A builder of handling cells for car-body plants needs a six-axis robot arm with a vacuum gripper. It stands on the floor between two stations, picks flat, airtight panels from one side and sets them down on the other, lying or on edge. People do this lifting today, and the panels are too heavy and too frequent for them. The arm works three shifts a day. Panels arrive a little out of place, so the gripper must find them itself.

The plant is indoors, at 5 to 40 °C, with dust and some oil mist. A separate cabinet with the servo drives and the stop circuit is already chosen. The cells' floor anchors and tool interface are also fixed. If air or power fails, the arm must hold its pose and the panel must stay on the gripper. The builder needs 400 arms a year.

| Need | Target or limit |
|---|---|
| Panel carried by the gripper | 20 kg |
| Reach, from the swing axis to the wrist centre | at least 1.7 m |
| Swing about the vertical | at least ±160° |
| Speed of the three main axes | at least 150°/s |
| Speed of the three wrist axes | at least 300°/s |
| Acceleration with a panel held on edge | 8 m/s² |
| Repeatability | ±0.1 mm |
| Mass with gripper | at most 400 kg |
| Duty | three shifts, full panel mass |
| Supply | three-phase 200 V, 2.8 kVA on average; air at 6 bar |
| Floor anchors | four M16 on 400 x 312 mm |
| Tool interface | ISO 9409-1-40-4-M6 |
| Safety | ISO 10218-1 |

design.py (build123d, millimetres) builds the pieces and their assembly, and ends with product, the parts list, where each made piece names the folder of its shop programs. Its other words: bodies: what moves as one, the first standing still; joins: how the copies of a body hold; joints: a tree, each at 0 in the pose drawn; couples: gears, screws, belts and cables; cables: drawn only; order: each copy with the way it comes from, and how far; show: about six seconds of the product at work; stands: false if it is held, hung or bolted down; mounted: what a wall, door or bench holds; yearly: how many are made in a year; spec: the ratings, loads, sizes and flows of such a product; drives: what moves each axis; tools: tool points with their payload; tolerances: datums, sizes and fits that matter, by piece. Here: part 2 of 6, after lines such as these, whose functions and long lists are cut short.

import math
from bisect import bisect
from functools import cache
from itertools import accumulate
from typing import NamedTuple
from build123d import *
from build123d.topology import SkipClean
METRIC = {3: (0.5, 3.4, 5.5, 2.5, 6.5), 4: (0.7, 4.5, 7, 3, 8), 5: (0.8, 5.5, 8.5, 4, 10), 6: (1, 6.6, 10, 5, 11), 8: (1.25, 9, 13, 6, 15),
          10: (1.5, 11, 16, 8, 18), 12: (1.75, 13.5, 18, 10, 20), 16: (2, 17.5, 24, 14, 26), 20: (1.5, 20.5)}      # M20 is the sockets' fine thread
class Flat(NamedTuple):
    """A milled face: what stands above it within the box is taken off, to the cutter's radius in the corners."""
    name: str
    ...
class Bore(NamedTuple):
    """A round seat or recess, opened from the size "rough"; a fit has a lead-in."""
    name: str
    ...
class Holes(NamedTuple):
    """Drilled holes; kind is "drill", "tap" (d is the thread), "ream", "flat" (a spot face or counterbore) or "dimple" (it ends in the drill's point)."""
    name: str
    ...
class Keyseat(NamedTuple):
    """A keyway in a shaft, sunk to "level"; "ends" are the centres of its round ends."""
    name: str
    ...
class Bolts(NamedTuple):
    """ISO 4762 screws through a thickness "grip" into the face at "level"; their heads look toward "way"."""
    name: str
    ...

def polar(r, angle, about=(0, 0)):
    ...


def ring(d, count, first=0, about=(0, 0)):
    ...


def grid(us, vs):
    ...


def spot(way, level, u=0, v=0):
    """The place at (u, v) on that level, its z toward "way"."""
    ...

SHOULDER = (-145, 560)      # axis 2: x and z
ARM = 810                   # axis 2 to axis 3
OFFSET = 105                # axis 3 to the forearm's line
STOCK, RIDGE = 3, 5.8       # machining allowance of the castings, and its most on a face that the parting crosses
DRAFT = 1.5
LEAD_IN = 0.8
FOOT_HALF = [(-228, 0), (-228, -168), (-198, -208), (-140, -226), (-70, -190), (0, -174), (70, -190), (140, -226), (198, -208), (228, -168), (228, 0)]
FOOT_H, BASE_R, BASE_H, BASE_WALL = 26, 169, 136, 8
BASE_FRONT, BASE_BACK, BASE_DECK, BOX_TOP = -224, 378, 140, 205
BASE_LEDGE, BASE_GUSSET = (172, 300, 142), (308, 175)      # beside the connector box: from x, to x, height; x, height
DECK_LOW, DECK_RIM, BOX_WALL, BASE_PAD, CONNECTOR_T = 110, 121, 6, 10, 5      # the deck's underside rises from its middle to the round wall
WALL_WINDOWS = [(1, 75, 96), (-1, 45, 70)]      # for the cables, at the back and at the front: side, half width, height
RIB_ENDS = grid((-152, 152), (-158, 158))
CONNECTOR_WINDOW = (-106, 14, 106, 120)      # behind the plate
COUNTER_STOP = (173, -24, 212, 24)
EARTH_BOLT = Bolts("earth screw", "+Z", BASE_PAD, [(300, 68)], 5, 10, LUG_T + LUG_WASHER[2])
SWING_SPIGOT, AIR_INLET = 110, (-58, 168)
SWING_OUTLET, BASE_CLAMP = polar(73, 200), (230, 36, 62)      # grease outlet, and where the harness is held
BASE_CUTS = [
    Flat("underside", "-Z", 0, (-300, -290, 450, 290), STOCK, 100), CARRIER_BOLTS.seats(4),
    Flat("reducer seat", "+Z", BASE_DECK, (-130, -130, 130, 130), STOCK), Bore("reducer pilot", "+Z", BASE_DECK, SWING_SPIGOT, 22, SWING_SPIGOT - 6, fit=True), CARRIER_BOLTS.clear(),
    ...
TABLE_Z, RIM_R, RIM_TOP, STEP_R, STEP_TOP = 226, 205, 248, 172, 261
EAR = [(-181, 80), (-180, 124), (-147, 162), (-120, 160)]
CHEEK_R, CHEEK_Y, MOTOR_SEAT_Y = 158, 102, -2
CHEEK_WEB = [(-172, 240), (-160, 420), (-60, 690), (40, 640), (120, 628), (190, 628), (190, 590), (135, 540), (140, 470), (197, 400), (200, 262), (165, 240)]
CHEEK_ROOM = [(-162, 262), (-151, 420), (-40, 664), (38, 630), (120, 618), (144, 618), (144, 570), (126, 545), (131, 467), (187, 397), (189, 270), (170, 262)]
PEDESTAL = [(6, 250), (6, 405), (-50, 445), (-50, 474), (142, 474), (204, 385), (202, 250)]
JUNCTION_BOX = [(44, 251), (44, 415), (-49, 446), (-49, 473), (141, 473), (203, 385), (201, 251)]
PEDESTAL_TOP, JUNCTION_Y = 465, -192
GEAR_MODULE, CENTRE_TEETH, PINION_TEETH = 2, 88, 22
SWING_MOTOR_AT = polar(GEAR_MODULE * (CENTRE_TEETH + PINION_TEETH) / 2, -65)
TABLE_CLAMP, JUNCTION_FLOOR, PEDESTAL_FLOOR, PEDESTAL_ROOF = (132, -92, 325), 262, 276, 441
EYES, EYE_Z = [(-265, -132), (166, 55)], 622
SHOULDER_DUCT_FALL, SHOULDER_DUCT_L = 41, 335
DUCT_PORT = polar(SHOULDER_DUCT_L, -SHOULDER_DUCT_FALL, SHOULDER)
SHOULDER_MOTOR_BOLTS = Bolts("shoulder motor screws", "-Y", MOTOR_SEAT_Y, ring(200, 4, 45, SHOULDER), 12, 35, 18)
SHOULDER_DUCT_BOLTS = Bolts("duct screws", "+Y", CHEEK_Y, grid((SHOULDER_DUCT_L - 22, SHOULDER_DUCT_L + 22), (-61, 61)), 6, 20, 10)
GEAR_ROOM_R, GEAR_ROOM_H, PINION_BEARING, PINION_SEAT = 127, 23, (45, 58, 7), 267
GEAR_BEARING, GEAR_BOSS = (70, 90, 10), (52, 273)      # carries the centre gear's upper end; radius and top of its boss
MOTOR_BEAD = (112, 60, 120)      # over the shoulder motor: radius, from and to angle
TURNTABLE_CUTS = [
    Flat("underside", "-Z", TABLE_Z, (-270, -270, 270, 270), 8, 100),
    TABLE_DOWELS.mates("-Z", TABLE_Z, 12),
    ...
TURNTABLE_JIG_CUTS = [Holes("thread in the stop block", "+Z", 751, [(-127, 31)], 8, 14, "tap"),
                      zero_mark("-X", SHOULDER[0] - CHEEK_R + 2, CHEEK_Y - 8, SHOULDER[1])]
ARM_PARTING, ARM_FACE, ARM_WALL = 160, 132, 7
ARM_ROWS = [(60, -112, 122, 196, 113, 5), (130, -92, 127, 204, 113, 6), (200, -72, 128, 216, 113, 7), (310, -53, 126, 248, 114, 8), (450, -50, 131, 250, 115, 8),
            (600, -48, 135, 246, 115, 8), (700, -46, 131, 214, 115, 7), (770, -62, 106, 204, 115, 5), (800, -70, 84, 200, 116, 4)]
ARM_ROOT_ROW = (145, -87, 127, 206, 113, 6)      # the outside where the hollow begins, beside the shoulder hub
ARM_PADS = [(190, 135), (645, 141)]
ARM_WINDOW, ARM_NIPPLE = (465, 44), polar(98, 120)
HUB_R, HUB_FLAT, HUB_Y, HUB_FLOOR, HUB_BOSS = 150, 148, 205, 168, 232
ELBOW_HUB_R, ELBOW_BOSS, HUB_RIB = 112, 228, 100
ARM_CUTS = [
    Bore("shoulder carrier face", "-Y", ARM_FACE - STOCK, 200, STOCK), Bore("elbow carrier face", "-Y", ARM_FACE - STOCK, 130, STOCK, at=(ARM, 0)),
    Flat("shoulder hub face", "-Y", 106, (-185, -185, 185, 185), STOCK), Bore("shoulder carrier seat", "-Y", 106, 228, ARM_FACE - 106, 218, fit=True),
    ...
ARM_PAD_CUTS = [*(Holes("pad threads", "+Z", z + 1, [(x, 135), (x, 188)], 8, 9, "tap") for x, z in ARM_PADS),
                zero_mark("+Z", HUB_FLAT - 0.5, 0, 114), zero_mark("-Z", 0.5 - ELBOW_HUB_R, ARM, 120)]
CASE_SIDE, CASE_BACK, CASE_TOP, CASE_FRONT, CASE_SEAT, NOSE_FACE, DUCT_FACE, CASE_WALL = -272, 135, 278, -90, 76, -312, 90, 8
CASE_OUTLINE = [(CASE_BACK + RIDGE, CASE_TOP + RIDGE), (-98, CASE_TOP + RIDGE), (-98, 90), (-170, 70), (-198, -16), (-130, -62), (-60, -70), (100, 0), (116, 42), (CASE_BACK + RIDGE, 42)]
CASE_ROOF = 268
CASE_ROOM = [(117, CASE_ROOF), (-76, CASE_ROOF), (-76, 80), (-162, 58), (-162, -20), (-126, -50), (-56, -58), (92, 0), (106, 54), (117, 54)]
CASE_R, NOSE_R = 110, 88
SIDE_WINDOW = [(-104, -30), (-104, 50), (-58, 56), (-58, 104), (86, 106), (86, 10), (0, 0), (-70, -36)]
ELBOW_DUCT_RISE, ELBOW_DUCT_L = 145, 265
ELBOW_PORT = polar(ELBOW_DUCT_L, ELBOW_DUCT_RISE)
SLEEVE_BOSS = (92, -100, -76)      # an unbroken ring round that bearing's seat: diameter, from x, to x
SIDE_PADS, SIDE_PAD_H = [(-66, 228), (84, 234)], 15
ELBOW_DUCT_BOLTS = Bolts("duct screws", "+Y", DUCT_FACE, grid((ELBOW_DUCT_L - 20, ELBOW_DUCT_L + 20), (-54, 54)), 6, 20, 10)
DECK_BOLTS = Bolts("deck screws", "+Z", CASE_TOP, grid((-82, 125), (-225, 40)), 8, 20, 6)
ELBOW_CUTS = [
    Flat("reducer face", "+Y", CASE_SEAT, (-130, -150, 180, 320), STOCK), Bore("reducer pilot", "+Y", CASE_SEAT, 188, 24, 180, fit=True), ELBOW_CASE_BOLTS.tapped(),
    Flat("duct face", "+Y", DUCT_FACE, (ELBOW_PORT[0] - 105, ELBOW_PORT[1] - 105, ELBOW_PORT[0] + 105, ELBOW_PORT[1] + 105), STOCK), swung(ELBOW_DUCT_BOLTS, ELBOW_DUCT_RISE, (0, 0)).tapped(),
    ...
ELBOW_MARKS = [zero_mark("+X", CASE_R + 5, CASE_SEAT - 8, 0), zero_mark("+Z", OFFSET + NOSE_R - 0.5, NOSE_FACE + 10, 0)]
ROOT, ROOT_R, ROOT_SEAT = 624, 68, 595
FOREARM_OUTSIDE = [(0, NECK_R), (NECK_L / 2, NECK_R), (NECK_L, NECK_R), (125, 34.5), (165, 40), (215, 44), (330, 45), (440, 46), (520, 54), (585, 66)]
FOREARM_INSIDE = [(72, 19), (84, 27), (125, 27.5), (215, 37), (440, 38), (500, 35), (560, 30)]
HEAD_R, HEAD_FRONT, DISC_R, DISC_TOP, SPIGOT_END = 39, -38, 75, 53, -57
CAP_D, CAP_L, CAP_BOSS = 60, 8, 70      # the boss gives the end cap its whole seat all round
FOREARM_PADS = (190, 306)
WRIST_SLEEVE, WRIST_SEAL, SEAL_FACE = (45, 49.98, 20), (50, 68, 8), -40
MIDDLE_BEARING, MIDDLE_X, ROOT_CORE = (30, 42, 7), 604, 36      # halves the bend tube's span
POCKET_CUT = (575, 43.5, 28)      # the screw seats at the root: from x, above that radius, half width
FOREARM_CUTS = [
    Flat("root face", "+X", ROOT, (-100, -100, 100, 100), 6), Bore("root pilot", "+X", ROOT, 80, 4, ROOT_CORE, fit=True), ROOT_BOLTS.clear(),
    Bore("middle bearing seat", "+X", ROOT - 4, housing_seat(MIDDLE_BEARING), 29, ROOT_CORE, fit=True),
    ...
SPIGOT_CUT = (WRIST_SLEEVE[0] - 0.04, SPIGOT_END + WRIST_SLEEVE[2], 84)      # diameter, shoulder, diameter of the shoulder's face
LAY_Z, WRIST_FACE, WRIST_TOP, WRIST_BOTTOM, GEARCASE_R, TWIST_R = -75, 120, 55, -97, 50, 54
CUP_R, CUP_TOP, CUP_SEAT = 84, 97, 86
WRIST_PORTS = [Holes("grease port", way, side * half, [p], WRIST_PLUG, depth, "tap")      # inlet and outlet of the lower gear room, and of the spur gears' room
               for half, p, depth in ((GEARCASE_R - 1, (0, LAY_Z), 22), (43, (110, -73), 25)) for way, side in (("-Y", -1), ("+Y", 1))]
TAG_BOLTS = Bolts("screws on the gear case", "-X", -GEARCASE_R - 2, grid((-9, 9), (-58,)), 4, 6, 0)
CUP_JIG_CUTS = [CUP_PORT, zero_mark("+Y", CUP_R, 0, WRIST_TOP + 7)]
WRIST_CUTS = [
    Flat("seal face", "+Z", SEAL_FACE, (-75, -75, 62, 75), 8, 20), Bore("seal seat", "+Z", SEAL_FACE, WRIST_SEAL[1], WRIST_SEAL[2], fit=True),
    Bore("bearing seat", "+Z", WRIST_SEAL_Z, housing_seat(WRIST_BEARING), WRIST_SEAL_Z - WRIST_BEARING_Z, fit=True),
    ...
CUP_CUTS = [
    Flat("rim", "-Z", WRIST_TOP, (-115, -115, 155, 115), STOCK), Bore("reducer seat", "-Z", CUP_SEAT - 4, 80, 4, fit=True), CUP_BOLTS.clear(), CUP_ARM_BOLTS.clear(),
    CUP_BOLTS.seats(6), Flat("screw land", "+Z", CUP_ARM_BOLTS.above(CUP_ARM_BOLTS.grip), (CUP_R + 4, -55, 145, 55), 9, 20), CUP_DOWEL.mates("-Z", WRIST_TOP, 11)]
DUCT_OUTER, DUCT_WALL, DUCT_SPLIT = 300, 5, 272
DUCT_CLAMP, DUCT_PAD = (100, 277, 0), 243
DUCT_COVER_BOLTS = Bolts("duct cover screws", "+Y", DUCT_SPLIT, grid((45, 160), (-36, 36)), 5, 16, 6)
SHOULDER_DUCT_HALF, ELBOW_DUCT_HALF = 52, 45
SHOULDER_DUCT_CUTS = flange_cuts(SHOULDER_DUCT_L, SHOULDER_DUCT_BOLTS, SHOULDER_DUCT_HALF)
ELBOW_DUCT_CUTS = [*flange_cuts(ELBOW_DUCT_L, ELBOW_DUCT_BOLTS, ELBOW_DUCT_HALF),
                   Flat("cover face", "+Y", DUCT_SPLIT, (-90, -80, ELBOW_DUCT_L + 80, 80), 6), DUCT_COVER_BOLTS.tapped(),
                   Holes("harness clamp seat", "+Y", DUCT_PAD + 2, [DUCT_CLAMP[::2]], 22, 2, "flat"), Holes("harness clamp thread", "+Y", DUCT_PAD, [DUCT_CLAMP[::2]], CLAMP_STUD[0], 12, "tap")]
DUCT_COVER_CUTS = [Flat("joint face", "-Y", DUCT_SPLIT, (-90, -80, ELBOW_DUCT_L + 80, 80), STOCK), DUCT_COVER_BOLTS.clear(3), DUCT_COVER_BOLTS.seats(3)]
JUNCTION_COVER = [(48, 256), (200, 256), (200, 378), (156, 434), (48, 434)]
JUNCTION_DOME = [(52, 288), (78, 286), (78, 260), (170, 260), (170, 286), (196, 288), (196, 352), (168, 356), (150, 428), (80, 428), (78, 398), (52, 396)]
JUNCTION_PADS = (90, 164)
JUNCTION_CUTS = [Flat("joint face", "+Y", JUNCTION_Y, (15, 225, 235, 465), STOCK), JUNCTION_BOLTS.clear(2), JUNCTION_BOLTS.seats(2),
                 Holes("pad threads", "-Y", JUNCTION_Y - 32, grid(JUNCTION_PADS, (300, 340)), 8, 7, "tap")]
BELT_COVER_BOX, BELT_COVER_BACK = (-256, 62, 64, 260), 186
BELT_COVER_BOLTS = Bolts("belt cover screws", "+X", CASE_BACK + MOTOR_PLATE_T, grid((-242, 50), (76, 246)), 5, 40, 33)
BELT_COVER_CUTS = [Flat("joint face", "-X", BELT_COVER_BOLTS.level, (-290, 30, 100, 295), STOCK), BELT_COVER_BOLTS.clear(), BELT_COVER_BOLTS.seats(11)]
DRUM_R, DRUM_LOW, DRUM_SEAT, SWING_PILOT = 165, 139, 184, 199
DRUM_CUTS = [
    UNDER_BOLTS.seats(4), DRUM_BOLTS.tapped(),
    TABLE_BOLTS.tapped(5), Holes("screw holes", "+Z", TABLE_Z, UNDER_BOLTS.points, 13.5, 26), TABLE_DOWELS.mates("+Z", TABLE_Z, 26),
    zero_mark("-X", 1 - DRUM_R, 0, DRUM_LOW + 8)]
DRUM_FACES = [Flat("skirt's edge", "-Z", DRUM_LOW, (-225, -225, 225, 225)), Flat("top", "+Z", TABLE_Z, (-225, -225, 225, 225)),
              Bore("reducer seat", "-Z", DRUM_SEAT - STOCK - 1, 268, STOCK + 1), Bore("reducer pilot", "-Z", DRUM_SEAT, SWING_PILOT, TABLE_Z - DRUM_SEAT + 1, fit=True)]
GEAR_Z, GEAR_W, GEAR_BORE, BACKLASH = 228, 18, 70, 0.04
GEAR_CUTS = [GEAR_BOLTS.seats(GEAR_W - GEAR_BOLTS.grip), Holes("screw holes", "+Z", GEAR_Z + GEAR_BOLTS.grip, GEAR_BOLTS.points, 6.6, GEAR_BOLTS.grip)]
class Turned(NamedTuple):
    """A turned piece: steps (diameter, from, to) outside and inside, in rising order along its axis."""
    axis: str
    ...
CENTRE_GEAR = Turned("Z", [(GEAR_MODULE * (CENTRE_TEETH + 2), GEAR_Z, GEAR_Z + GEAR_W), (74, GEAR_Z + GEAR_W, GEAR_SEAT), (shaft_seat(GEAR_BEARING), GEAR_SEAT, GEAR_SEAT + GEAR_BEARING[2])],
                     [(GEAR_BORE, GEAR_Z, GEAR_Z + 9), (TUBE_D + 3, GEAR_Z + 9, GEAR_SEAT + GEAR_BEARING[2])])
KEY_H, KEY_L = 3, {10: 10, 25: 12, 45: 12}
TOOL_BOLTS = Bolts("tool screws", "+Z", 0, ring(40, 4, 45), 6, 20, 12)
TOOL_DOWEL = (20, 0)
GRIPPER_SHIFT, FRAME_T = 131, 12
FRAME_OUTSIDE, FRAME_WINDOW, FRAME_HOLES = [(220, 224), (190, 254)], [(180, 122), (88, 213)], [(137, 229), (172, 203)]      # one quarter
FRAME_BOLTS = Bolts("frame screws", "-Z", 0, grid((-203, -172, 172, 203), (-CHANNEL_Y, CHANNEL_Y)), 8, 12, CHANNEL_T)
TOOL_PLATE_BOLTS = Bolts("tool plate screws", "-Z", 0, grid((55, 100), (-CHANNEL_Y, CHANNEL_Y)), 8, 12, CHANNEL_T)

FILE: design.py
LIGHT_L, LIGHT_W, LIGHT_H, LIGHT_SOCKET, LIGHT_SOCKET_Z = 300, 56, 30, 85, 13
LIGHT_CAP, LIGHT_LENSES, LIGHT_NOTCHES = 8, 12, (-110, 0, 110)
M12_SOCKET, M12_PLUG = (12, 14), (14.5, 8, 34)      # IEC 61076-2-101. Socket: thread, length. Plug: nut, its grip on the thread, length beyond the socket
LIGHTS = [Rot(0, 0, turn + half) * Pos(shift, out) for turn, shift, out in ((0, 20, 242), (-90, -45, 210)) for half in (0, 180)]
LIGHT_THREADS = [(-70, -9), (70, -9)]
LIGHT_BOLTS = Bolts("light screws", "-Z", FRAME_T, [tuple((place * Pos(*p)).position)[:2] for place in LIGHTS for p in LIGHT_THREADS], 5, 20, FRAME_T)
POSTS, BLOCK, BAR_Z, BAR = [(0, -112), (0, 112)], (45, 24), 56, (130, 450, 50, 20)      # suction bar: width, length, body, foam
BAR_COVER, BAR_COVER_SCREWS = 6, grid((-56, 0, 56), (BAR_Z + 11, BAR_Z + BAR[2] - 7))      # the suction bar's end covers
CELL, CELL_COLUMNS, CELL_ROWS, CELL_PITCH, CELL_STAGGER = (20, 12), (-42, -14, 14, 42), 24, 18, 6      # the foam's suction cells
FOAM_HOLES = grid((-57, 57), (-165, -55, 55, 165))      # over the screws of the bar's floor
EJECTOR_PORT, BLOW_OFF_PORT = (0, -196), (-25, -200)      # on the back of the bar
HOSE_LOOP = [((-250, 62, -50), (-0.75, -0.66, 0)), ((-293, -50, -50), (0, -1, 0)), ((-226, -146, -50), (0.85, -0.5, 0))]      # round the frame's open side: places and ways
HOSE_TIE = (22.5, 25.5, 4.8)      # round that loop, at its first two places
POST = Turned("Z", [(25, FRAME_T, BAR_Z)], [(10.5, FRAME_T, BAR_Z)])
POST_WASHER = (10.5, 20, 2)
POST_BOLTS = Bolts("suction bar screws", "-Z", BAR_Z, POSTS, 10, 90, BAR_Z + BLOCK[1] - 4 + POST_WASHER[2])
BLOCK_HOLES = [(-14, -14), (14, 14)]
BLOCK_BOLTS = Bolts("block screws", "-Z", 0, [(x + u, y + v) for x, y in POSTS for u, v in BLOCK_HOLES], 5, 25, BLOCK[1] - 8)
BLOCK_CUTS = [Holes("seat of the bar's screw", "-Z", -BLOCK[1], [(0, 0)], 22, 4, "flat"), Holes("screw seats", "-Z", -BLOCK[1], BLOCK_HOLES, 10, 8, "flat"),
              Holes("bore", "-Z", 4 - BLOCK[1], [(0, 0)], 11, BLOCK[1]), Holes("screw holes", "-Z", 8 - BLOCK[1], BLOCK_HOLES, 5.5, BLOCK[1])]
CAMERA_AT, TIE_AT = (128, 78), (-146, 111, -57)
CAMERA_BACK, CAMERA_SOCKETS = -40, grid((-12, 12), (30,))      # Ethernet and 24 V
CAMERA_BOLTS = Bolts("camera screws", "-Z", FRAME_T, [(CAMERA_AT[0] + u, CAMERA_AT[1] + 14) for u in (-16, 16)], 5, 20, FRAME_T)
FRAME_EDGE, AIR_LINE_AT, VALVE_X, FILTER_X = -FRAME_OUTSIDE[1][1], (-264, -4), (-176, -112), (-76, 28)      # shut-off valve and filter lie along the frame's edge
VALVE_MIDDLE, FILTER_MIDDLE = sum(VALVE_X) / 2, sum(FILTER_X) / 2
INLINE_BOLTS = Bolts("valve and filter screws", "-Y", FRAME_EDGE, [(x + u, 7) for x in (VALVE_MIDDLE, FILTER_MIDDLE) for u in (-9, 9)], 3, 25, 19)
VACUUM_SWITCH_AT = (22, -204)
FRAME_CUTS = [FRAME_BOLTS.tapped(), Holes("light holes", "-Z", 0, LIGHT_BOLTS.points, 5.5, FRAME_T), Holes("spare holes", "-Z", 0, grid((-212, 212), (-50, 0, 50)), 6.6, FRAME_T), INLINE_BOLTS.tapped()]
TOOL_PLATE_CUTS = [TOOL_PLATE_BOLTS.tapped(), BLOCK_BOLTS.tapped()._replace(depth=FRAME_T), Holes("screw holes", "-Z", 0, [(x + GRIPPER_SHIFT, y) for x, y in TOOL_BOLTS.points], 6.6, FRAME_T),
                   Holes("camera holes", "-Z", 0, CAMERA_BOLTS.points, 5.5, FRAME_T), Holes("dowel hole", "-Z", 0, [(TOOL_DOWEL[0] + GRIPPER_SHIFT, 0)], 6, FRAME_T, "ream")]

# ---- Deck, boxes and dress pack on the elbow
DECK_T, BOX_T, LID_H, LID_SCREW_DROP, LID_PLAY, STANDOFF = 6, 1.2, 20, 11, 0.3, (3, 4.2, 8)
DECK_TOP = CASE_TOP + DECK_T
DECK = [(-262, -256), (177, -256), (177, 96), (-372, 96), (-372, -62), (-262, -62)]
VALVE_BOX, SMALL_BOX = (-186, -214, 112, 28, 150), (-370, -52, -230, 88, 84)      # x0, y0, x1, y1, height
MODULE_FOOT, ENTRY_Z, SUPPLY_Y, LARGE_GROMMET, SMALL_GROMMET = 5.5, 320, -89.5, (30, 24.5), (16, 10.5)      # grommets: hole, bore
VALVE_BOLTS = Bolts("valve box screws", "+Z", DECK_TOP, grid((-130, 56), (-150, -40)), 5, 12, BOX_T + MODULE_FOOT)
MODULE_BOLTS = Bolts("small box screws", "+Z", DECK_TOP, grid((-336, -276), (-14, 50)), 5, 12, BOX_T + MODULE_FOOT)
SWITCH_BOLTS = VALVE_BOLTS._replace(name="Ethernet switch screws", points=grid((-30, 70), (-12, 10)))
CONDUIT_IN = (-180, 345)
ROD_AT, ROD_D, ROD_Y = (-245, CASE_TOP - 22), 28, (-238, 288)
ROD_CLAMP_Y = (-40, 72)
ROD_BOLTS = Bolts("rod clamp screws", "-Z", CASE_TOP, grid((ROD_AT[0] - 20, ROD_AT[0] + 20), ROD_CLAMP_Y), 6, 45, 39)
BAR_T, BAR_FALL, BAR_BEND_X, BAR_L, BAR_Y, CLAMP_Y = 8, 25, -266, 325, (-156, -116), -204
BAR_BOLTS = Bolts("clamp bar screws", "+Z", DECK_TOP, grid((-246, -208), (BAR_Y[0] + 10, BAR_Y[1] - 10)), 6, 14, BAR_T)
ON_BAR = Pos(BAR_BEND_X, 0, DECK_TOP - BAR_T) * Rot(0, -BAR_FALL, 0) * Pos(0, 0, BAR_T)      # the bar's sloping underside
CLAMP_X, CLAMP_H = 20 - BAR_L, 40
CLAMP_BOLTS = Bolts("clamp screws", "-Z", BAR_T, grid((CLAMP_X,), (CLAMP_Y - 24, CLAMP_Y + 24)), 6, 16, BAR_T)
DECK_CUTS = [VALVE_BOLTS.tapped(), MODULE_BOLTS.tapped(), SWITCH_BOLTS.tapped(), BAR_BOLTS.tapped(), Holes("rod clamp screws", "+Z", DECK_TOP, ROD_BOLTS.points, 6, DECK_T + 2, "tap")]
# The conduit slides through its clamp as the wrist moves. Its protector ball then meets the spring, 1 N/mm, which draws the slack back; at rest the spring is free.
CONDUIT_D, SPRING_D, SPRING_WIRE, SPRING_TURNS = 44, 66, 5, 22
CONDUIT_WAY = [(-455, -222, 212), (-358, -258, 166), (-184, -326, 54), (18, -346, -62), (175, -336, -78), (277, -320, -46), (356, -290, 60), (356, -235, 215), (270, -190, 325)]

# ---- Base covers and the battery's shelf
COVER_T, SHELF_T, SHELF_Z = 3, 2, 34
# Two bulkhead housings of size 24B, power below and signals above. The hoods are 57 wide over their levers, which pass each other by 13 and are pressed at the free ends
SOCKET_Y, SOCKETS_Z, SOCKET_HOLES, SOCKET_WINDOW = 42, (32, 102), grid((-65, 65), (-16, 16)), (112, 35)
SOCKET_BOLTS = Bolts("socket screws", "+X", BASE_BACK + CONNECTOR_T, [(SOCKET_Y + u, z + v) for z in SOCKETS_Z for u, v in SOCKET_HOLES], 4, 8, 4)
SHELF_Y = -58
SHELF_BOLTS = Bolts("shelf screws", "-X", BASE_BACK, grid((SHELF_Y - 26, SHELF_Y + 26), (SHELF_Z + 50,)), 4, 6, SHELF_T)
FRONT_SOCKETS = [(0, 52), (0, 92)]
BOARD_AT, BOARD_SIZE, BOARD_T, BOARD_Z = (338, SHELF_Y), (44, 64), 1.6, SHELF_Z + STANDOFF[2]
BOARD_HOLES = grid((-17, 17), (-27, 27))
BOARD_BOLTS = Bolts("board screws", "+Z", BOARD_Z, [(BOARD_AT[0] + u, BOARD_AT[1] + v) for u, v in BOARD_HOLES], 3, 8, BOARD_T)
BATTERY_AT = (292, SHELF_Y)
BATTERY_BOLTS = Bolts("battery screws", "+Z", BOARD_Z, [(BATTERY_AT[0], BATTERY_AT[1] + v) for v in (-35, 35)], 3, 8, 2)
CONNECTOR_PLATE_CUTS = [SOCKET_BOLTS.tapped(), Holes("shelf screws", "+X", BASE_BACK + CONNECTOR_T, SHELF_BOLTS.points, 4, 6, "tap")]
SHELF_STANDOFFS = BOARD_BOLTS.points + BATTERY_BOLTS.points


# ---- Modelling helpers
PLANES = {"X": Plane.YZ, "Y": Plane.XZ, "Z": Plane.XY}
HIGH = (Align.CENTER, Align.CENTER, Align.MAX)


def outline(points=(), circles=(), boxes=(), r=0):
    """A sketch of a polygon, circles (u, v, radius) and boxes (u0, v0, u1, v1) in one, its corners rounded to r."""
    with BuildSketch() as sketch:
        if points:
            turn = sum(a[0] * b[1] - a[1] * b[0] for a, b in zip(points, [*points[1:], points[0]]))
            Polygon(*(points if turn > 0 else points[::-1]), align=None)
        for u, v, radius in circles:
            with Locations((u, v)):
                Circle(radius)
        for u0, v0, u1, v1 in boxes:
            with Locations(((u0 + u1) / 2, (v0 + v1) / 2)):
                Rectangle(u1 - u0, v1 - v0)
        if r:
            fillet([v for v in sketch.vertices() if is_corner(sketch.edges(), Vector(v))], r)
    return sketch.sketch


def slot(a, b, width):
    """A sketch with round ends about the points a and b."""
    with BuildSketch() as sketch:
        with Locations(((a[0] + b[0]) / 2, (a[1] + b[1]) / 2)):
            SlotCenterToCenter(math.dist(a, b), width, rotation=math.degrees(math.atan2(b[1] - a[1], b[0] - a[0])))
    return sketch.sketch


def is_corner(edges, at):
    ways = [e % t for e in edges for t in (0, 1) if ((e @ t) - at).length < 1e-5]
    return len(ways) == 2 and ways[0].cross(ways[1]).length > 0.02


def slab(axis, sketch, start, end, draft=0, edge=0):
    """The sketch drawn along an axis from start to end, with draft, its far edge rounded."""
    way = Vector(*(math.copysign(axis == a, end - start) for a in "XYZ"))
    faces = [Pos(Vector(*(start * (axis == a) for a in "XYZ"))) * PLANES[axis].location * f for f in sketch.faces()]
    with BuildPart() as piece:
        for f in faces:
            extrude(f if f.normal_at().dot(way) > 0 else -f, abs(end - start), taper=draft)
        if edge:
            fillet(piece.faces().sort_by(Axis((0, 0, 0), way))[-1].edges(), edge)
    return piece.part


def both(axis, sketch, half, draft=DRAFT, edge=0):
    """The same to both sides of the parting."""
    with BuildPart() as piece:
        add(slab(axis, sketch, 0, half, draft, edge))
        mirror(about=PLANES[axis])
    return piece.part


def turned(axis, profile, at=(0, 0), r=0):
    """A profile of (radius, level) points turned about an axis through "at"; r rounds the corners that are off the axis."""
    with BuildSketch(Plane.XZ) as sketch:
        Polygon(*profile, align=None)
        if r:
            fillet([v for v in sketch.vertices() if v.X > 1e-6], r)
    with BuildPart() as piece:
        revolve(sketch.sketch, Axis.Z)
    return piece.part.moved(spot("+" + axis, 0, *at))


def rod(axis, d, start, end, at=(0, 0), bore=0):
    return turned(axis, [(bore / 2, start), (d / 2, start), (d / 2, end), (bore / 2, end)], at)


def drill_depth(holes):
    """Depth of the full diameter that the drill leaves."""
    return holes.depth + {"tap": 2 * METRIC.get(holes.d, (1,))[0], "ream": 1}.get(holes.kind, 0)


def cutter_shape(cut):
    """What a feature takes away."""
    if isinstance(cut, Flat):
        top = cut.level + (cut.stock + 1) * (1 if cut.way[0] == "+" else -1)
        narrow = min(cut.box[2] - cut.box[0], cut.box[3] - cut.box[1])
        return [slab(cut.way[1], outline(boxes=[cut.box], r=min(cut.cutter, narrow - 0.1) / 2), cut.level, top)]
    if isinstance(cut, Keyseat):
        return [slab(cut.way[1], slot(*cut.ends, cut.width), cut.level, cut.level + KEY_H * (1 if cut.way[0] == "+" else -1))]
    r = cut.d / 2
    if isinstance(cut, Bore):
        mouth = [(r, -LEAD_IN), (r + LEAD_IN, 0), (0, 0)] if cut.fit else [(r, 0), (0, 0)]
        return [spot(cut.way, cut.level, *cut.at) * turned("Z", [(0, -cut.depth), (r, -cut.depth), *mouth])]
    core = r - METRIC[cut.d][0] / 2 if cut.kind == "tap" else r
    floor = [(0, -drill_depth(cut) - 0.3 * cut.d * (cut.kind == "dimple")), (core, -drill_depth(cut))] + ([(core, -cut.depth), (r, -cut.depth)] if cut.kind == "tap" else [])
    shape = turned("Z", [*floor, (r, 0), (0, 0)])
    return [spot(cut.way, cut.level, *p) * shape for p in cut.points]


def machine(piece, cuts):
    """Takes the features out of the piece that is being built: faces and bores one by one, then spot faces, then holes."""
    part, holes = piece.part, [c for c in cuts if isinstance(c, Holes)]
    lots = [[c] for c in cuts if c not in holes] + [[c for c in holes if c.kind == "flat"], [c for c in holes if c.kind != "flat"]]
    with SkipClean():
        for lot in filter(None, lots):
            part = part.cut(*(shape for cut in lot for shape in cutter_shape(cut)))
    add(part, mode=Mode.REPLACE)


def section(x, y0, y1, z0, z1, n, mid, slope):
    """The outline across X at x: y0 to y1 wide at height mid, z0 to z1 high. n: 2 an ellipse, 6 nearly square. Both halves lean in from mid by slope, the draft."""
    y, half, edges = (y0 + y1) / 2, (y1 - y0) / 2, []
    for high in (z1 - mid, z0 - mid):
        lean = min(slope * abs(high), 0.6 * half)
        turns = [k * math.pi / 400 for k in range(401)]
        rise = [abs(math.sin(t)) ** (2 / n) if 0 < k < 400 else 0 for k, t in enumerate(turns)]
        fine = [Vector(x, y + (half - lean * r) * math.copysign(abs(math.cos(t)) ** (2 / n), math.cos(t)), mid + high * r) for t, r in zip(turns, rise)]
        run = [0, *accumulate((b - a).length for a, b in zip(fine, fine[1:]))]
        spots = [(bisect(run, s := run[-1] * k / 12) - 1, s) for k in range(1, 12)]
        points = [fine[0], *(fine[i] + (fine[i + 1] - fine[i]) * ((s - run[i]) / (run[i + 1] - run[i])) for i, s in spots), fine[-1]]
        ways = [Vector(0, -lean, way * high).normalized() * (run[-1] / 12) for way in (1, -1)]
        edges.append(Edge.make_spline(points, ways, parameters=list(range(13)), scale=False))
    return Wire(edges)


def even(rows):
    """Rows at even steps, on curves that pass through the given ones and never overshoot them: a loft through uneven sections bulges."""
    steps = [math.hypot(b[0] - a[0], max(abs(v - u) for u, v in zip(a[1:5], b[1:5]))) for a, b in zip(rows, rows[1:])]
    rates = [[(v - u) / h for u, v in zip(a, b)] for a, b, h in zip(rows, rows[1:], steps)]
    slopes = [rates[0], *([2 * p * q / (p + q) if p * q > 0 else 0 for p, q in zip(a, b)] for a, b in zip(rates, rates[1:])), rates[-1]]
    out, count = [], 20
    for i in range(count):
        s, k = i * sum(steps) / (count - 1), 0
        while k < len(steps) - 1 and s > steps[k]:
            s, k = s - steps[k], k + 1
        t, h = s / steps[k], steps[k]
        r = [(1 + 2 * t) * (1 - t) ** 2 * a + t * (1 - t) ** 2 * h * p + t * t * (3 - 2 * t) * b + t * t * (t - 1) * h * q for a, b, p, q in zip(rows[k], rows[k + 1], slopes[k], slopes[k + 1])]
        out.append(r)
    return out


def lofted(rows, at):
    """A smooth solid along X through rows (x, y0, y1, z0, z1, n, mid)."""
    return Solid.make_loft([at * section(*r, math.tan(math.radians(2 * DRAFT))) for r in even(rows)])


# ---- Castings: x_skin() is the outside as it leaves the sand, x_room() what its cores keep free
@cache
def base_skin():
    foot = FOOT_HALF[1:-1] + [(x, -y) for x, y in FOOT_HALF[-2:0:-1]]
    with BuildSketch() as walls:
        Circle(BASE_R)
        add(outline(boxes=[(BASE_FRONT - RIDGE, -98, 0, 98), (0, -137, BASE_BACK + RIDGE, 137)]))
        for x, y in RIB_ENDS:
            with Locations((x, y / 2)):
                SlotOverall(abs(y) + 30, 30, rotation=90)
        fillet([v for v in walls.vertices() if is_corner(walls.edges(), Vector(v))], 9)
    with BuildPart() as piece:
        add(slab("Z", outline(foot, r=38), -STOCK, FOOT_H, 2, 4))
        add(slab("Z", walls.sketch, -STOCK, BASE_H, DRAFT, 4))
        add(slab("Z", outline(circles=[(0, 0, 100)]), BASE_H - 1, BASE_DECK + STOCK, 10))
        add(slab("Z", outline(boxes=[(207, -102, 374, 102)], r=10), BASE_H - 6, BOX_TOP + STOCK, DRAFT))
        add(slab("Z", outline(boxes=[(BASE_LEDGE[0], -129, BASE_LEDGE[1], 129)], r=14), BASE_H - 1, BASE_LEDGE[2], 10))
        add(slab("Z", outline(boxes=[COUNTER_STOP], r=6), BASE_H - 1, BOX_TOP + STOCK, DRAFT))
        x, top = BASE_GUSSET
        add(slab("Z", outline(boxes=[(x - 6, -140, x + 6, 140)]), BASE_H - 1, top, 3) & slab("X", outline([(-128, BASE_H - 1), (128, BASE_H - 1), (98, top), (-98, top)]), x - 7, x + 7))
    return piece.part


@cache
def base_room():
    lid_hole = [(220, -70), (240, -88), (340, -88), (360, -70), (360, 70), (340, 88), (240, 88), (220, 70)]
    inner = BASE_R - BASE_WALL
    with BuildSketch() as boxes:      # the round wall runs on through both boxes, and carries the deck all round
        add(outline(boxes=[(BASE_FRONT + 12, BOX_WALL - 98, 0, 98 - BOX_WALL), (0, BOX_WALL - 137, BASE_BACK - 12, 137 - BOX_WALL)]))
        Circle(BASE_R - 2, mode=Mode.SUBTRACT)
        fillet([v for v in boxes.vertices() if is_corner(boxes.edges(), Vector(v))], 7)
    with BuildPart() as piece:
        add(turned("Z", [(0, -STOCK), (inner, -STOCK), (inner - 3, DECK_RIM - 12), (inner - 6, DECK_RIM - 3), (inner - 15, DECK_RIM), (100, DECK_LOW), (0, DECK_LOW)]))
        add(slab("Z", boxes.sketch, BOX_WALL, BASE_H - BOX_WALL, DRAFT))
        add([slab("X", outline(boxes=[(-half, BOX_WALL + 8, half, height)], r=25), side * (BASE_R - 40), side * (BASE_R + 10)) for side, half, height in WALL_WINDOWS])
        add(slab("Z", outline(boxes=[(214, -95, 359, 95)], r=8), BASE_H - 16, BOX_TOP - 17, DRAFT))
        add([slab("Z", outline(circles=[(*p, 9)]), BOX_WALL - 1, top, 10) for p, top in ((BASE_CLAMP[:2], BASE_PAD), (EARTH_BOLT.points[0], BASE_PAD + 2))], mode=Mode.SUBTRACT)
        add(slab("Z", outline(lid_hole, r=8), BASE_H - 14, BOX_TOP + STOCK, DRAFT))
        add(rod("Z", SWING_SPIGOT - 6, 100, BASE_DECK + STOCK))
        add(slab("X", outline(boxes=[CONNECTOR_WINDOW], r=6), BASE_BACK - 30, BASE_BACK + 8))
        add(slab("X", outline(boxes=[(-66, 34, 66, 108)], r=10), BASE_FRONT + 30, BASE_FRONT - 8))
    return piece.part


def make_base():
    with BuildPart() as piece:
        add(base_skin())
        add(base_room(), mode=Mode.SUBTRACT)
        machine(piece, BASE_CUTS)
    return piece.part


@cache
def turntable_skin():
    ears = EAR + [(x, -y) for x, y in EAR[::-1]]
    with BuildPart() as plate:
        add(slab("Z", outline(ears, [(0, 0, RIM_R)]), TABLE_Z - 10, RIM_TOP + 2))
        add(both("Y", outline(boxes=[(-260, TABLE_Z - RIDGE, 260, RIM_TOP)]), RIM_R + 5, 1.1), mode=Mode.INTERSECT)
    with BuildPart() as step:
        add(turned("Z", [(0, RIM_TOP - 8), (STEP_R + 6, RIM_TOP - 8), (STEP_R - 6, STEP_TOP + 2), (0, STEP_TOP + 2)]))
        add(both("Y", outline(boxes=[(-260, TABLE_Z, 260, STEP_TOP)]), RIM_R, 1.1), mode=Mode.INTERSECT)
    with BuildSketch() as bead:
        radius, first, last = MOTOR_BEAD
        SlotArc(Edge.make_three_point_arc(*(polar(radius, a, SHOULDER) for a in (first, (first + last) / 2, last))), 8)
    with BuildPart() as piece:
        add(plate.part)
        add(step.part)
        add(rod("Z", 2 * RIM_R - 4, RIM_TOP - 8, STEP_TOP) & slab("Y", outline(boxes=[(110, TABLE_Z, 200, STEP_TOP + 9)]), 0, -134, DRAFT))      # fills the gap under the pedestal
        add(slab("Y", outline(CHEEK_WEB, [(*SHOULDER, CHEEK_R)], r=12), 0, CHEEK_Y + STOCK, DRAFT))
        add(slab("Y", outline(circles=[(*SHOULDER, 71), *((*p, 15) for p in SHOULDER_MOTOR_BOLTS.points)]), 0, MOTOR_SEAT_Y - STOCK, 10))
        add(slab("Y", outline(PEDESTAL, r=14), 0, -136, DRAFT, 6))
        add(slab("Y", outline(JUNCTION_BOX, r=12), 0, JUNCTION_Y - STOCK, DRAFT))
        add(slab("Y", outline(boxes=[(-296, 574, -237, EYE_Z + 7)], r=12), 0, -162, DRAFT, 5))      # lifting arm
        add(slab("Y", outline([(-262, 660), (-246, 738), (-214, 758), (-186, 700)], r=12), 0, 20, DRAFT))      # transport lug; set back to the parting
        add(slab("Y", outline(boxes=[(-150, 700, -104, 752)], r=6), 0, 62, 3, 2))      # seat for a shoulder stop
        add(rod("Z", 2 * GEAR_BOSS[0], STEP_TOP - 8, GEAR_BOSS[1] + 4) & both("Y", outline(boxes=[(-60, RIM_TOP, 60, GEAR_BOSS[1])]), 60))
        add(slab("Y", bead.sketch, 0, -4, 20))
    return piece.part

@cache
def turntable_room():
    with BuildSketch() as web:
        add(outline(CHEEK_ROOM))
        with Locations(SHOULDER):
            Circle(CHEEK_R - 5, mode=Mode.SUBTRACT)
    with BuildPart() as piece:
        add(slab("Y", web.sketch, 8, CHEEK_Y - 11))
        add(slab("Y", outline([(15.5, PEDESTAL_FLOOR), (15.5, PEDESTAL_ROOF), (150, PEDESTAL_ROOF), (190, 382), (190, JUNCTION_FLOOR), (100, JUNCTION_FLOOR), (88, PEDESTAL_FLOOR)], r=6), 12, -130.5))
        add(turned("Z", [(0, PEDESTAL_FLOOR - 3), (26, PEDESTAL_FLOOR - 3), (30.5, PEDESTAL_FLOOR + 0.5), (0, PEDESTAL_FLOOR + 0.5)], SWING_MOTOR_AT))      # leads the pinion's bearing in from above
        add(slab("Z", outline(boxes=[(5, -66, 84, -58)], r=3.5), 260, 450), mode=Mode.SUBTRACT)      # a rib keeps fingers and harness off the pinion
        add(slab("Y", outline([(58, 275), (58, 422), (158, 422), (186, 382), (186, 275)], r=8), -120, JUNCTION_Y + 24))
        add(slab("Y", outline([(78, 286), (78, 404), (146, 404), (170, 352), (170, 286)], r=8), JUNCTION_Y + 26, JUNCTION_Y - STOCK))
        add(slab("Y", outline(boxes=[(-56, 264, 44, 392)], r=14), 12, -50))      # window over the cable tube
        add(rod("Z", 2 * GEAR_BOSS[0] + 1, STEP_TOP - 8, GEAR_BOSS[1] + 0.5), mode=Mode.SUBTRACT)
        add(rod("Y", 64, CHEEK_Y - 20, CHEEK_Y + STOCK, DUCT_PORT))
    return piece.part


@cache
def cheek_room():
    back, top = MOTOR_SEAT_Y - STOCK, CHEEK_Y + STOCK
    with BuildPart() as piece:
        add(turned("Y", [(0, back), (53, back), (53, 10), (142, 10), (146, 14), (146, 22), (142, 26), (115, 26), (115, 58 + STOCK), (137, 58 + STOCK), (138, top), (0, top)], SHOULDER))
        add([slab("Y", outline(circles=[(*p, 14)]), 9, 25, 3) for p in SHOULDER_MOTOR_BOLTS.points], mode=Mode.SUBTRACT)
    return piece.part


@cache
def gear_room():
    return turned("Z", [(0, TABLE_Z - 8), (GEAR_ROOM_R + 1, TABLE_Z - 8), (GEAR_ROOM_R, TABLE_Z + GEAR_ROOM_H - 4), (GEAR_ROOM_R - 4, TABLE_Z + GEAR_ROOM_H), (0, TABLE_Z + GEAR_ROOM_H)])


def make_turntable():
    with BuildPart() as piece:
        add(turntable_skin())
        add([turntable_room(), cheek_room(), gear_room()], mode=Mode.SUBTRACT)
        machine(piece, TURNTABLE_CUTS + TURNTABLE_JIG_CUTS)
    return piece.part


def arm_loft(rows, wall=0):
    return lofted([(x, under + wall, front - wall, wall - outer, -inner - wall, n, -ARM_PARTING) for x, under, front, outer, inner, n in rows], Plane.XZ)


def hub(r, inner, outer, at):
    with BuildPart() as piece:
        add(slab("Y", outline(circles=[(*at, r)]), ARM_PARTING, outer, 5, 20))
        add(slab("Y", outline(circles=[(*at, r)]), ARM_PARTING, inner - STOCK, DRAFT))
    return piece.part


@cache
def lower_arm_skin():
    with BuildSketch() as recess:
        Circle(114)
        Circle(62, mode=Mode.SUBTRACT)
        add(outline(boxes=[(0, -40, 130, 40)]), mode=Mode.SUBTRACT)
        fillet(recess.vertices().filter_by(lambda v: v.X > 0), 9)
    u, v = ARM_WINDOW
    with BuildPart() as piece:
        add(arm_loft(ARM_ROWS))
        add(hub(HUB_R, 106, HUB_Y, (0, 0)) & (Pos(0, ARM_PARTING) * both("Y", outline(boxes=[(-200, -HUB_FLAT, 200, HUB_FLAT)]), 70, 1.1)))      # two flats for the vice
        add(hub(ELBOW_HUB_R, 112, HUB_Y + 1, (ARM, 0)))
        add(slab("Y", recess.sketch, HUB_FLOOR, HUB_BOSS, -6), mode=Mode.SUBTRACT)
        add(slab("Y", outline(circles=[(0, 0, 57)]), HUB_Y - 4, HUB_BOSS, 3))
        add(slab("Y", Rot(0, 0, HUB_RIB) * outline(boxes=[(48, -8, 78, 8)], r=5), HUB_FLOOR - 2, HUB_BOSS - 12, 3))
        add(slab("Y", outline(circles=[(ARM, 0, 70)]), HUB_Y - 4, ELBOW_BOSS, 3))
        add(slab("Y", outline(boxes=[(u - 73, v - 51, u + 73, v + 51)], r=10), 135, 112 - STOCK, 3))
        for x, z in ARM_PADS:
            for side in (120, 203):
                add(slab("Y", outline(boxes=[(x - 20, z - 45, x + 20, z)], r=4), ARM_PARTING, side, DRAFT))
        for side in (122, 190):      # seat for an elbow stop
            add(slab("Y", outline([(655, -20), (690, -66), (716, -66), (730, -20)], r=6), ARM_PARTING, side, 3))
        add(slab("Y", outline(circles=[(0, 0, 109)]), 106 - STOCK, ARM_FACE - STOCK, 3), mode=Mode.SUBTRACT)
        add(slab("Y", outline(circles=[(ARM, 0, 75)]), 112 - STOCK, ARM_FACE - STOCK, 3), mode=Mode.SUBTRACT)
    return piece.part


@cache
def lower_arm_room():
    u, v = ARM_WINDOW
    with BuildPart() as piece:
        add(arm_loft([ARM_ROOT_ROW, *ARM_ROWS[2:-2]], ARM_WALL + 1))
        add(slab("Y", outline(boxes=[(0, -26, 160, 26)]), 150, 194))
        add(rod("Y", 92, 148, HUB_BOSS))
        add(slab("Y", outline(boxes=[(690, -10, ARM, 50)]), 156, 195))
        add(turned("Y", [(0, 154), (94, 154), (101, 161), (99, 186), (88, 197), (60, 197), (60, ELBOW_BOSS), (0, ELBOW_BOSS)], (ARM, 0)))
        add(slab("Y", outline(boxes=[(u - 50, v - 30, u + 50, v + 30)], r=14), 140, 112 - STOCK))
    return piece.part


def make_lower_arm():
    with BuildPart() as piece:
        add(lower_arm_skin())
        add(lower_arm_room(), mode=Mode.SUBTRACT)
        machine(piece, ARM_CUTS + ARM_PAD_CUTS)
    return piece.part


@cache
def elbow_housing_skin():
    nose = outline(boxes=[(-292, 16, -60, 222)], r=26)
    with BuildPart() as piece:
        add(slab("Y", outline(CASE_OUTLINE, [(0, 0, CASE_R)], r=13), 0, CASE_SIDE - STOCK, 1.1))
        for x, z in SIDE_PADS:
            add(slab("Y", outline(boxes=[(x - 17, z - 11, x + 17, z + 11)], r=4), CASE_SIDE, CASE_SIDE - SIDE_PAD_H, 8))
        add(slab("Y", outline(circles=[(0, 0, CASE_R + 6)], boxes=[(-98, 42, CASE_BACK + RIDGE, CASE_TOP + RIDGE)], r=13), 0, CASE_SEAT + STOCK, 1.1))
        add(slab("Y", nose, 0, -76, DRAFT, 20))
        add(slab("Y", nose, 0, CASE_SEAT - 2, DRAFT, 12))
        add(turned("X", [(0, NOSE_FACE - RIDGE), (NOSE_R - 2, NOSE_FACE - 3), (NOSE_R, -284), (NOSE_R - 16, -262), (0, -262)], (0, OFFSET)))
        add(slab("Y", Pos(*ELBOW_PORT) * Rot(0, 0, ELBOW_DUCT_RISE) * outline(boxes=[(-42, -68, 42, 68)], r=16), 0, DUCT_FACE + STOCK, DRAFT))
    return piece.part


@cache
def elbow_housing_room():
    with BuildPart() as piece:
        add(slab("Y", outline(CASE_ROOM, [(0, 0, CASE_R - CASE_WALL - 5)]), -7, CASE_SIDE + 9))
        add(slab("Y", outline(circles=[(0, 0, CASE_R - CASE_WALL - 5)], boxes=[(-76, 54, 117, CASE_ROOF)]), -10, CASE_SEAT - 23))
        add(slab("Y", outline(boxes=[(-50, 124, 117, 264)], r=10), 0, CASE_SEAT - 10))
        add(slab("Y", outline(SIDE_WINDOW, [(0, 0, 78)]), CASE_SIDE + 14, CASE_SIDE - STOCK))
        add(rod("Y", 180, CASE_SEAT - 24, CASE_SEAT + STOCK))
        add(slab("X", outline(boxes=[(-246, 68, 50, 257)], r=12), 110, CASE_BACK + 8))
        add(both("Y", outline(boxes=[(-280, 27, -92, 211)], r=24), 62, DRAFT, 10))
        add(rod("X", *SLEEVE_BOSS, (0, OFFSET)), mode=Mode.SUBTRACT)
        add(turned("X", [(0, NOSE_FACE - 6), (66, NOSE_FACE - 6), (66, -270), (52, -130), (52, SLEEVE_BOSS[1]), (30, SLEEVE_BOSS[1]), (30, -70), (0, -70)], (0, OFFSET)))
        add(slab("X", outline(boxes=[(-30, 164, 48, 206)], r=16), -140, -70))      # cable way into the case
        add(rod("Y", 56, 40, DUCT_FACE + STOCK, ELBOW_PORT))
        add([rod("Z", 26, CASE_TOP - 24, CASE_TOP, p) for p in DECK_BOLTS.points], mode=Mode.SUBTRACT)
    return piece.part


def make_elbow_housing():
    with BuildPart() as piece:
        add(elbow_housing_skin())
        add(elbow_housing_room(), mode=Mode.SUBTRACT)
        machine(piece, ELBOW_CUTS + ELBOW_MARKS)
    return piece.part


def spindle(points, end):
    """A smooth body of revolution about X through (x, radius) points, closed by the straight lines "end"."""
    with BuildPart() as piece:
        with BuildSketch():
            with BuildLine():
                Spline(*points)
                Polyline(points[-1], *end, points[0])
            make_face()
        revolve(axis=Axis.X)
    return piece.part.rotate(Axis.X, 90)


@cache
def forearm_skin():
    with BuildPart() as flutes:      # four pockets for the screws, between crossed ribs
        add(turned("X", [(48, 455), (43, 520), (43, ROOT_SEAT - 2), (75, ROOT_SEAT - 1), (75, 455)]))
        add(both("Y", outline(boxes=[(440, -14, 610, 14)]), 80, 2), mode=Mode.SUBTRACT)
        add(both("Z", outline(boxes=[(440, -12, 610, 12)]), 80, 0), mode=Mode.SUBTRACT)
    with BuildPart() as head:
        add(turned("Z", [(0, SPIGOT_END - 8), (25.5, SPIGOT_END - 8), (25.5, -41), (HEAD_R, -40), (HEAD_R, 28), (DISC_R - 5, 33), (DISC_R, 38), (DISC_R, DISC_TOP + 8), (0, DISC_TOP + 8)]))
        add(both("Y", outline(boxes=[(-90, SPIGOT_END - 4, 90, DISC_TOP + 5)]), 80), mode=Mode.INTERSECT)
    with BuildPart() as piece:
        add(spindle(FOREARM_OUTSIDE, [(ROOT_SEAT + 2, ROOT_R), (ROOT + 8, ROOT_R), (ROOT + 8, 0), (0, 0)]))
        add(both("Y", outline(boxes=[(-10, -90, ROOT + 5, 90)]), 80), mode=Mode.INTERSECT)
        add(flutes.part, mode=Mode.SUBTRACT)
        add(head.part)
        add(turned("X", [(0, HEAD_FRONT - 5), (CAP_BOSS / 2, HEAD_FRONT - STOCK), (CAP_BOSS / 2, 0), (0, 0)]))
        add(both("Y", outline([(30, 10), (30, 40), (DISC_R - 2, 40), (DISC_R + 8, 34), (112, 28), (112, 10)], r=3), 16, 6))      # blend under the disc
        for x in FOREARM_PADS:
            add(slab("Y", outline(boxes=[(x - 11, -33, x + 11, 33)], r=3), 0, -48, 2))
    return piece.part


@cache
def forearm_room():
    return turned("X", [(0, HEAD_FRONT - 6), (24, HEAD_FRONT - 6), (24, 34), (19, 34), *((r, x) for x, r in FOREARM_INSIDE), (27, 585), (ROOT_CORE / 2, 598), (ROOT_CORE / 2, ROOT + 6), (0, ROOT + 6)])


def make_forearm():
    start, radius, half = POCKET_CUT
    seat = slab("Z", outline(boxes=[(start - 1, -half, ROOT_SEAT, half)], r=5), radius, ROOT_R + 5)
    with BuildPart() as piece:
        add(forearm_skin())
        add(forearm_room(), mode=Mode.SUBTRACT)
        machine(piece, FOREARM_CUTS)
        add([Rot(angle, 0, 0) * seat for angle in (45, 135, 225, 315)], mode=Mode.SUBTRACT)
        add(rod("Z", SPIGOT_CUT[2], SPIGOT_END - 1, SPIGOT_CUT[1], bore=SPIGOT_CUT[0]), mode=Mode.SUBTRACT)
    return piece.part


@cache
def wrist_body_skin(rapping=0):
    """The pattern is fuller by "rapping" round the boss, whose edge is cut."""
    side = [(20, -50), (78, -49), (80, -29), (92, -17), (90, 20), (88, WRIST_TOP + 5), (WRIST_FACE + 5, WRIST_TOP + 5), (WRIST_FACE + 5, -103), (66, -101), (20, -96)]
    with BuildPart() as gearcase:
        add(slab("Z", outline(ring(2 * GEARCASE_R + 6, 8, 22.5), r=14), WRIST_BOTTOM - 8, SEAL_FACE + 9))
        add(both("Y", outline(boxes=[(1 - GEARCASE_R, WRIST_BOTTOM - 5, GEARCASE_R - 1, SEAL_FACE + 5)]), 60, 2), mode=Mode.INTERSECT)
    with BuildPart() as piece:
        add(both("Y", outline(side, r=7), 27, 2, 4))
        add(both("Y", outline(boxes=[(TAG_BOLTS.level - 1, -64, 5 - GEARCASE_R, -52)], r=2), 16, 2))
        add(gearcase.part)
        add(turned("X", [(0, 92), (28, 93), (TWIST_R - 3 + rapping, WRIST_FACE - 4), (TWIST_R - 1 + rapping, WRIST_FACE + STOCK), (0, WRIST_FACE + 5)], (0, rapping)))
        add(both("Y", outline(boxes=[(100, -102, WRIST_FACE + 5, -36)], r=7), 43, 2, 4))
    return piece.part


def make_wrist_body():
    with BuildPart() as piece:
        add(wrist_body_skin())
        machine(piece, WRIST_CUTS + WRIST_PORTS)
    return piece.part


@cache
def wrist_cup_skin():
    with BuildPart() as piece:
        add(slab("Z", outline(circles=[(0, 0, CUP_R)]), WRIST_TOP - STOCK, CUP_TOP, 2, 8))
        add(slab("Z", outline([(40, -44), (WRIST_FACE, -25), (WRIST_FACE, 25), (40, 44)], r=8), WRIST_TOP - STOCK, CUP_TOP - 9, 2, 5))
    return piece.part


@cache
def wrist_cup_room():
    return turned("Z", [(0, WRIST_TOP - STOCK), (75, WRIST_TOP - STOCK), (73.5, CUP_SEAT - 1), (70, CUP_SEAT + 2), (51, CUP_SEAT + 2), (47, CUP_SEAT - 4), (0, CUP_SEAT - 4)])


def make_wrist_cup():
    with BuildPart() as piece:
        add(wrist_cup_skin())
        add(wrist_cup_room(), mode=Mode.SUBTRACT)
        machine(piece, CUP_CUTS + CUP_JIG_CUTS)
    return piece.part


def duct_plan(length, half, inner, outer, foot, wall=0, r=16):
    """The L of a duct in its x and y: along the link, then inward."""
    return outline([(0, inner + wall), (length - half + wall, inner + wall), (length - half + wall, foot), (length + half - wall, foot),
                    (length + half - wall, outer - wall), (0, outer - wall)], r=r)


def duct_flange(length, face, bolts):
    half = bolts.points[-1][1] + 11
    with BuildPart() as piece:
        add(both("Z", outline(boxes=[(length - 39, face - 5, length + 39, face + bolts.grip + STOCK)], r=2), half + 1, 1.1))
        add(slab("Y", outline(boxes=[(length - 39.5, -half, length + 39.5, half)], r=16), face - 6, face + bolts.grip + STOCK + 1), mode=Mode.INTERSECT)
    return piece.part


@cache
def shoulder_duct_skin():
    inner = HUB_BOSS + 3
    with BuildPart() as piece:
        add(both("Z", duct_plan(SHOULDER_DUCT_L, 38, inner + 2, DUCT_OUTER, CHEEK_Y - 30), SHOULDER_DUCT_HALF, DRAFT, 12))
        add(slab("Y", outline(boxes=[(0, -90, 450, 90)]), CHEEK_Y + 4, 0), mode=Mode.SUBTRACT)
        add(turned("Y", [(0, inner - 2), (74, inner - 2), (75, inner + 20), (62, inner + 28), (56, DUCT_OUTER + 2), (0, DUCT_OUTER + 2)], r=7) & both("Z", outline(boxes=[(-90, inner - 1, 90, DUCT_OUTER + 1)]), 80))
        add(duct_flange(SHOULDER_DUCT_L, CHEEK_Y, SHOULDER_DUCT_BOLTS))
    return piece.part


@cache
def shoulder_duct_room():
    with BuildPart() as piece:
        add(both("Z", duct_plan(SHOULDER_DUCT_L, 38, HUB_BOSS + 5, DUCT_OUTER, CHEEK_Y - 30, DUCT_WALL + 1, 12), SHOULDER_DUCT_HALF - DUCT_WALL - 1, DRAFT, 8))
        add(turned("Y", [(0, HUB_BOSS - 20), (48, HUB_BOSS - 20), (48, HUB_BOSS + 10), (67, HUB_BOSS + 10), (68, HUB_BOSS + 20), (57, HUB_BOSS + 27), (51, DUCT_OUTER - 7), (0, DUCT_OUTER - 7)]))
    return piece.part


def make_shoulder_duct():
    with BuildPart() as piece:
        add(shoulder_duct_skin())
        add(shoulder_duct_room(), mode=Mode.SUBTRACT)
        machine(piece, SHOULDER_DUCT_CUTS)
    return piece.part


@cache
def elbow_duct_skin():
    inner = ELBOW_BOSS + 3
    with BuildPart() as piece:
        add(both("Z", duct_plan(ELBOW_DUCT_L, 38, inner + 3, DUCT_OUTER + 20, DUCT_FACE - 40, r=22), ELBOW_DUCT_HALF, DRAFT, 19))
        add(slab("Y", outline(boxes=[(0, -90, 450, 90)]), DUCT_FACE + 4, 0), mode=Mode.SUBTRACT)
        add(turned("Y", [(0, inner - 2), (66, inner - 2), (66, inner + 9), (52, inner + 18), (51, DUCT_OUTER), (0, DUCT_OUTER)], r=3) & both("Z", outline(boxes=[(-90, inner - 1, 90, DUCT_OUTER + 5)]), 80))
        add(both("Z", outline(boxes=[(-80, 0, 450, DUCT_SPLIT + 5)]), 80), mode=Mode.INTERSECT)
        add(duct_flange(ELBOW_DUCT_L, DUCT_FACE, ELBOW_DUCT_BOLTS))
    return piece.part


@cache
def elbow_duct_room():
    with BuildPart() as piece:
        add(both("Z", duct_plan(ELBOW_DUCT_L, 38, ELBOW_BOSS + 6, DUCT_OUTER + 20, DUCT_FACE - 40, DUCT_WALL + 1), ELBOW_DUCT_HALF - DUCT_WALL - 1, DRAFT, 13))
        add(rod("Y", 88, ELBOW_BOSS - 20, DUCT_OUTER + 14))
        add([rod("Y", 18, ELBOW_BOSS + 4, DUCT_SPLIT + 6, p) for p in DUCT_COVER_BOLTS.points], mode=Mode.SUBTRACT)
        add(rod("Y", 18, ELBOW_BOSS + 4, DUCT_PAD + 2, DUCT_CLAMP[::2]), mode=Mode.SUBTRACT)
    return piece.part


def make_elbow_duct():
    with BuildPart() as piece:
        add(elbow_duct_skin())
        add(elbow_duct_room(), mode=Mode.SUBTRACT)
        machine(piece, ELBOW_DUCT_CUTS)
    return piece.part


def duct_cover_plan(wall):
    return outline(circles=[(0, 0, 51 - wall)], boxes=[(0, wall - 45, ELBOW_DUCT_L + 37 - wall, 45 - wall)], r=24 - wall)


@cache
def duct_cover_skin():
    notches = [outline(boxes=[(x - 12, z - 8 if z > 0 else z - 30, x + 12, z + 30 if z > 0 else z + 8)], r=6) for x, z in DUCT_COVER_BOLTS.points]
    with BuildPart() as piece:
        add(slab("Y", duct_cover_plan(0), DUCT_SPLIT - STOCK, DUCT_OUTER, 3, 17))
        add([slab("Y", notch, DUCT_SPLIT + 8, DUCT_OUTER + 1, -3) for notch in notches], mode=Mode.SUBTRACT)
    return piece.part


@cache
def duct_cover_room():
    with BuildPart() as piece:
        add(slab("Y", duct_cover_plan(DUCT_WALL), DUCT_SPLIT - STOCK, DUCT_OUTER - DUCT_WALL, 3, 12))
        add([slab("Y", outline(boxes=[(x - 19, z - 15, x + 19, z + 15)], r=8), DUCT_OUTER, DUCT_SPLIT - STOCK, 3) for x, z in DUCT_COVER_BOLTS.points], mode=Mode.SUBTRACT)
    return piece.part


def make_duct_cover():
    with BuildPart() as piece:
        add(duct_cover_skin())
        add(duct_cover_room(), mode=Mode.SUBTRACT)
        machine(piece, DUCT_COVER_CUTS)
    return piece.part


@cache
def junction_cover_skin():
    with BuildPart() as piece:
        add(slab("Y", outline(JUNCTION_COVER, r=14), JUNCTION_Y + STOCK, JUNCTION_Y - 9, 3, 2))
        add(slab("Y", outline(JUNCTION_DOME, r=8), JUNCTION_Y - 7, JUNCTION_Y - 24, 6, 4))
        for x in JUNCTION_PADS:
            add(slab("Y", outline(boxes=[(x - 15, 285, x + 15, 355)], r=14), JUNCTION_Y - 21, JUNCTION_Y - 32, 6))
    return piece.part


@cache
def junction_cover_room():
    return slab("Y", outline([(84, 270), (164, 270), (164, 294), (188, 296), (188, 346), (162, 350), (144, 420), (86, 420), (84, 390), (60, 388), (60, 296), (84, 294)], r=6), JUNCTION_Y + STOCK, JUNCTION_Y - 17, 6, 2)


def make_junction_cover():
    with BuildPart() as piece:
        add(junction_cover_skin())
        add(junction_cover_room(), mode=Mode.SUBTRACT)
        machine(piece, JUNCTION_CUTS)
    return piece.part


@cache
def belt_cover_skin():
    return slab("X", outline(boxes=[BELT_COVER_BOX], r=18), BELT_COVER_BOLTS.level - STOCK, BELT_COVER_BACK, 2, 8)


@cache
def belt_cover_room():
    y0, z0, y1, z1 = BELT_COVER_BOX
    rim = BELT_COVER_BOLTS.level - STOCK
    with BuildPart() as piece:
        add(slab("X", outline(boxes=[(y0 + 5, z0 + 5, y1 - 5, z1 - 5)], r=15), rim, BELT_COVER_BACK - 5, 2, 6))
        add([slab("X", outline(circles=[(y, z, 13)]), BELT_COVER_BACK, rim, 2) for y, z in BELT_COVER_BOLTS.points], mode=Mode.SUBTRACT)
    return piece.part


def make_belt_cover():
    with BuildPart() as piece:
        add(belt_cover_skin())
        add(belt_cover_room(), mode=Mode.SUBTRACT)
        machine(piece, BELT_COVER_CUTS)
    return piece.part


@cache
def turn_drum_skin():
    low, top, inner = DRUM_SEAT - STOCK, TABLE_Z + STOCK, SWING_PILOT / 2 - 5
    with BuildPart() as piece:
        add(turned("Z", [(inner, top), (inner + 3, DRUM_LOW - STOCK), (DRUM_R - 1.5, DRUM_LOW - STOCK), (DRUM_R + 1, top)]))
        add(turned("Z", [(0, DRUM_LOW - 9), (DRUM_R - 8, DRUM_LOW - 9), (DRUM_R - 10, 202), (129, 202), (128, low), (0, low)], r=2.5), mode=Mode.SUBTRACT)
    return piece.part


def make_turn_drum():
    with BuildPart() as piece:
        add(turn_drum_skin())
        machine(piece, DRUM_FACES + DRUM_CUTS)
    return piece.part


# ---- Turned pieces
def stepped(steps, chamfer, inward):
    """(radius, level) points along the steps, with a chamfer on each edge that stands out."""
    points, sign = [], -1 if inward else 1
    for k, (d, start, end) in enumerate(steps):
        for level, way, other in ((start, 1, k - 1), (end, -1, k + 1)):
            proud = not 0 <= other < len(steps) or sign * (d - steps[other][0]) > 2.5 * chamfer
            corner = [(d / 2 - sign * chamfer, level), (d / 2, level + way * chamfer)] if proud else [(d / 2, level)]
            points += corner[::way]
    return points


def lathe_shape(part):
    outside, start, end = stepped(part.outside, part.chamfer, False), part.outside[0][1], part.outside[-1][2]
    inside = stepped(part.inside, part.chamfer, True)
    if not part.inside:
        inside = [(0, start), (0, end)]
    elif part.inside[0][1] > start:
        inside = [(0, start), (0, part.inside[0][1]), (part.inside[0][0] / 2, part.inside[0][1]), *inside[2:]]
    return turned(part.axis, outside + inside[::-1], part.at)


def turned_piece(part, cuts=()):
    with BuildPart() as piece:
        add(lathe_shape(part))
        machine(piece, cuts)
    return piece.part


def toothed(teeth, start, end, module=GEAR_MODULE):
    """The involute teeth of a 20 degree spur gear, to just past their tips; a tooth lies on x."""
    pitch = module * teeth / 2
    base, root, tip = pitch * math.cos(math.radians(20)), pitch - 1.25 * module, pitch + 1.1 * module

    def half_gap(r):
        roll = math.acos(min(base / r, 1))
        return math.degrees((math.pi * module + 2 * BACKLASH) / (4 * pitch) + math.tan(roll) - roll - math.tan(math.radians(20)) + math.radians(20))

    low = max(base, root + 0.3)
    flank = [(r, half_gap(r)) for r in (low, (low + tip) / 2, tip)]
    step, foot = 360 / teeth, flank[0][1] * 0.85
    with BuildLine() as gap:
        for side in (1, -1):
            ThreePointArc(*(polar(r, step / 2 + side * a) for r, a in flank))
        Polyline(*(polar(r, step / 2 + a) for r, a in ((low, flank[0][1]), (root, foot), (root, -foot), (low, -flank[0][1]))))
        Line(polar(tip, step / 2 - flank[2][1]), polar(tip, flank[2][1] - step / 2))
    wheel = Face(Wire([edge.rotate(Axis.Z, k * step) for k in range(teeth) for edge in gap.edges()]))
    return slab("Z", wheel, start, end)


def make_centre_gear():
    with BuildPart() as piece:
        add(lathe_shape(CENTRE_GEAR))
        add(toothed(CENTRE_TEETH, GEAR_Z - 1, CENTRE_GEAR.outside[-1][2] + 1), mode=Mode.INTERSECT)
        machine(piece, GEAR_CUTS)
    return piece.part
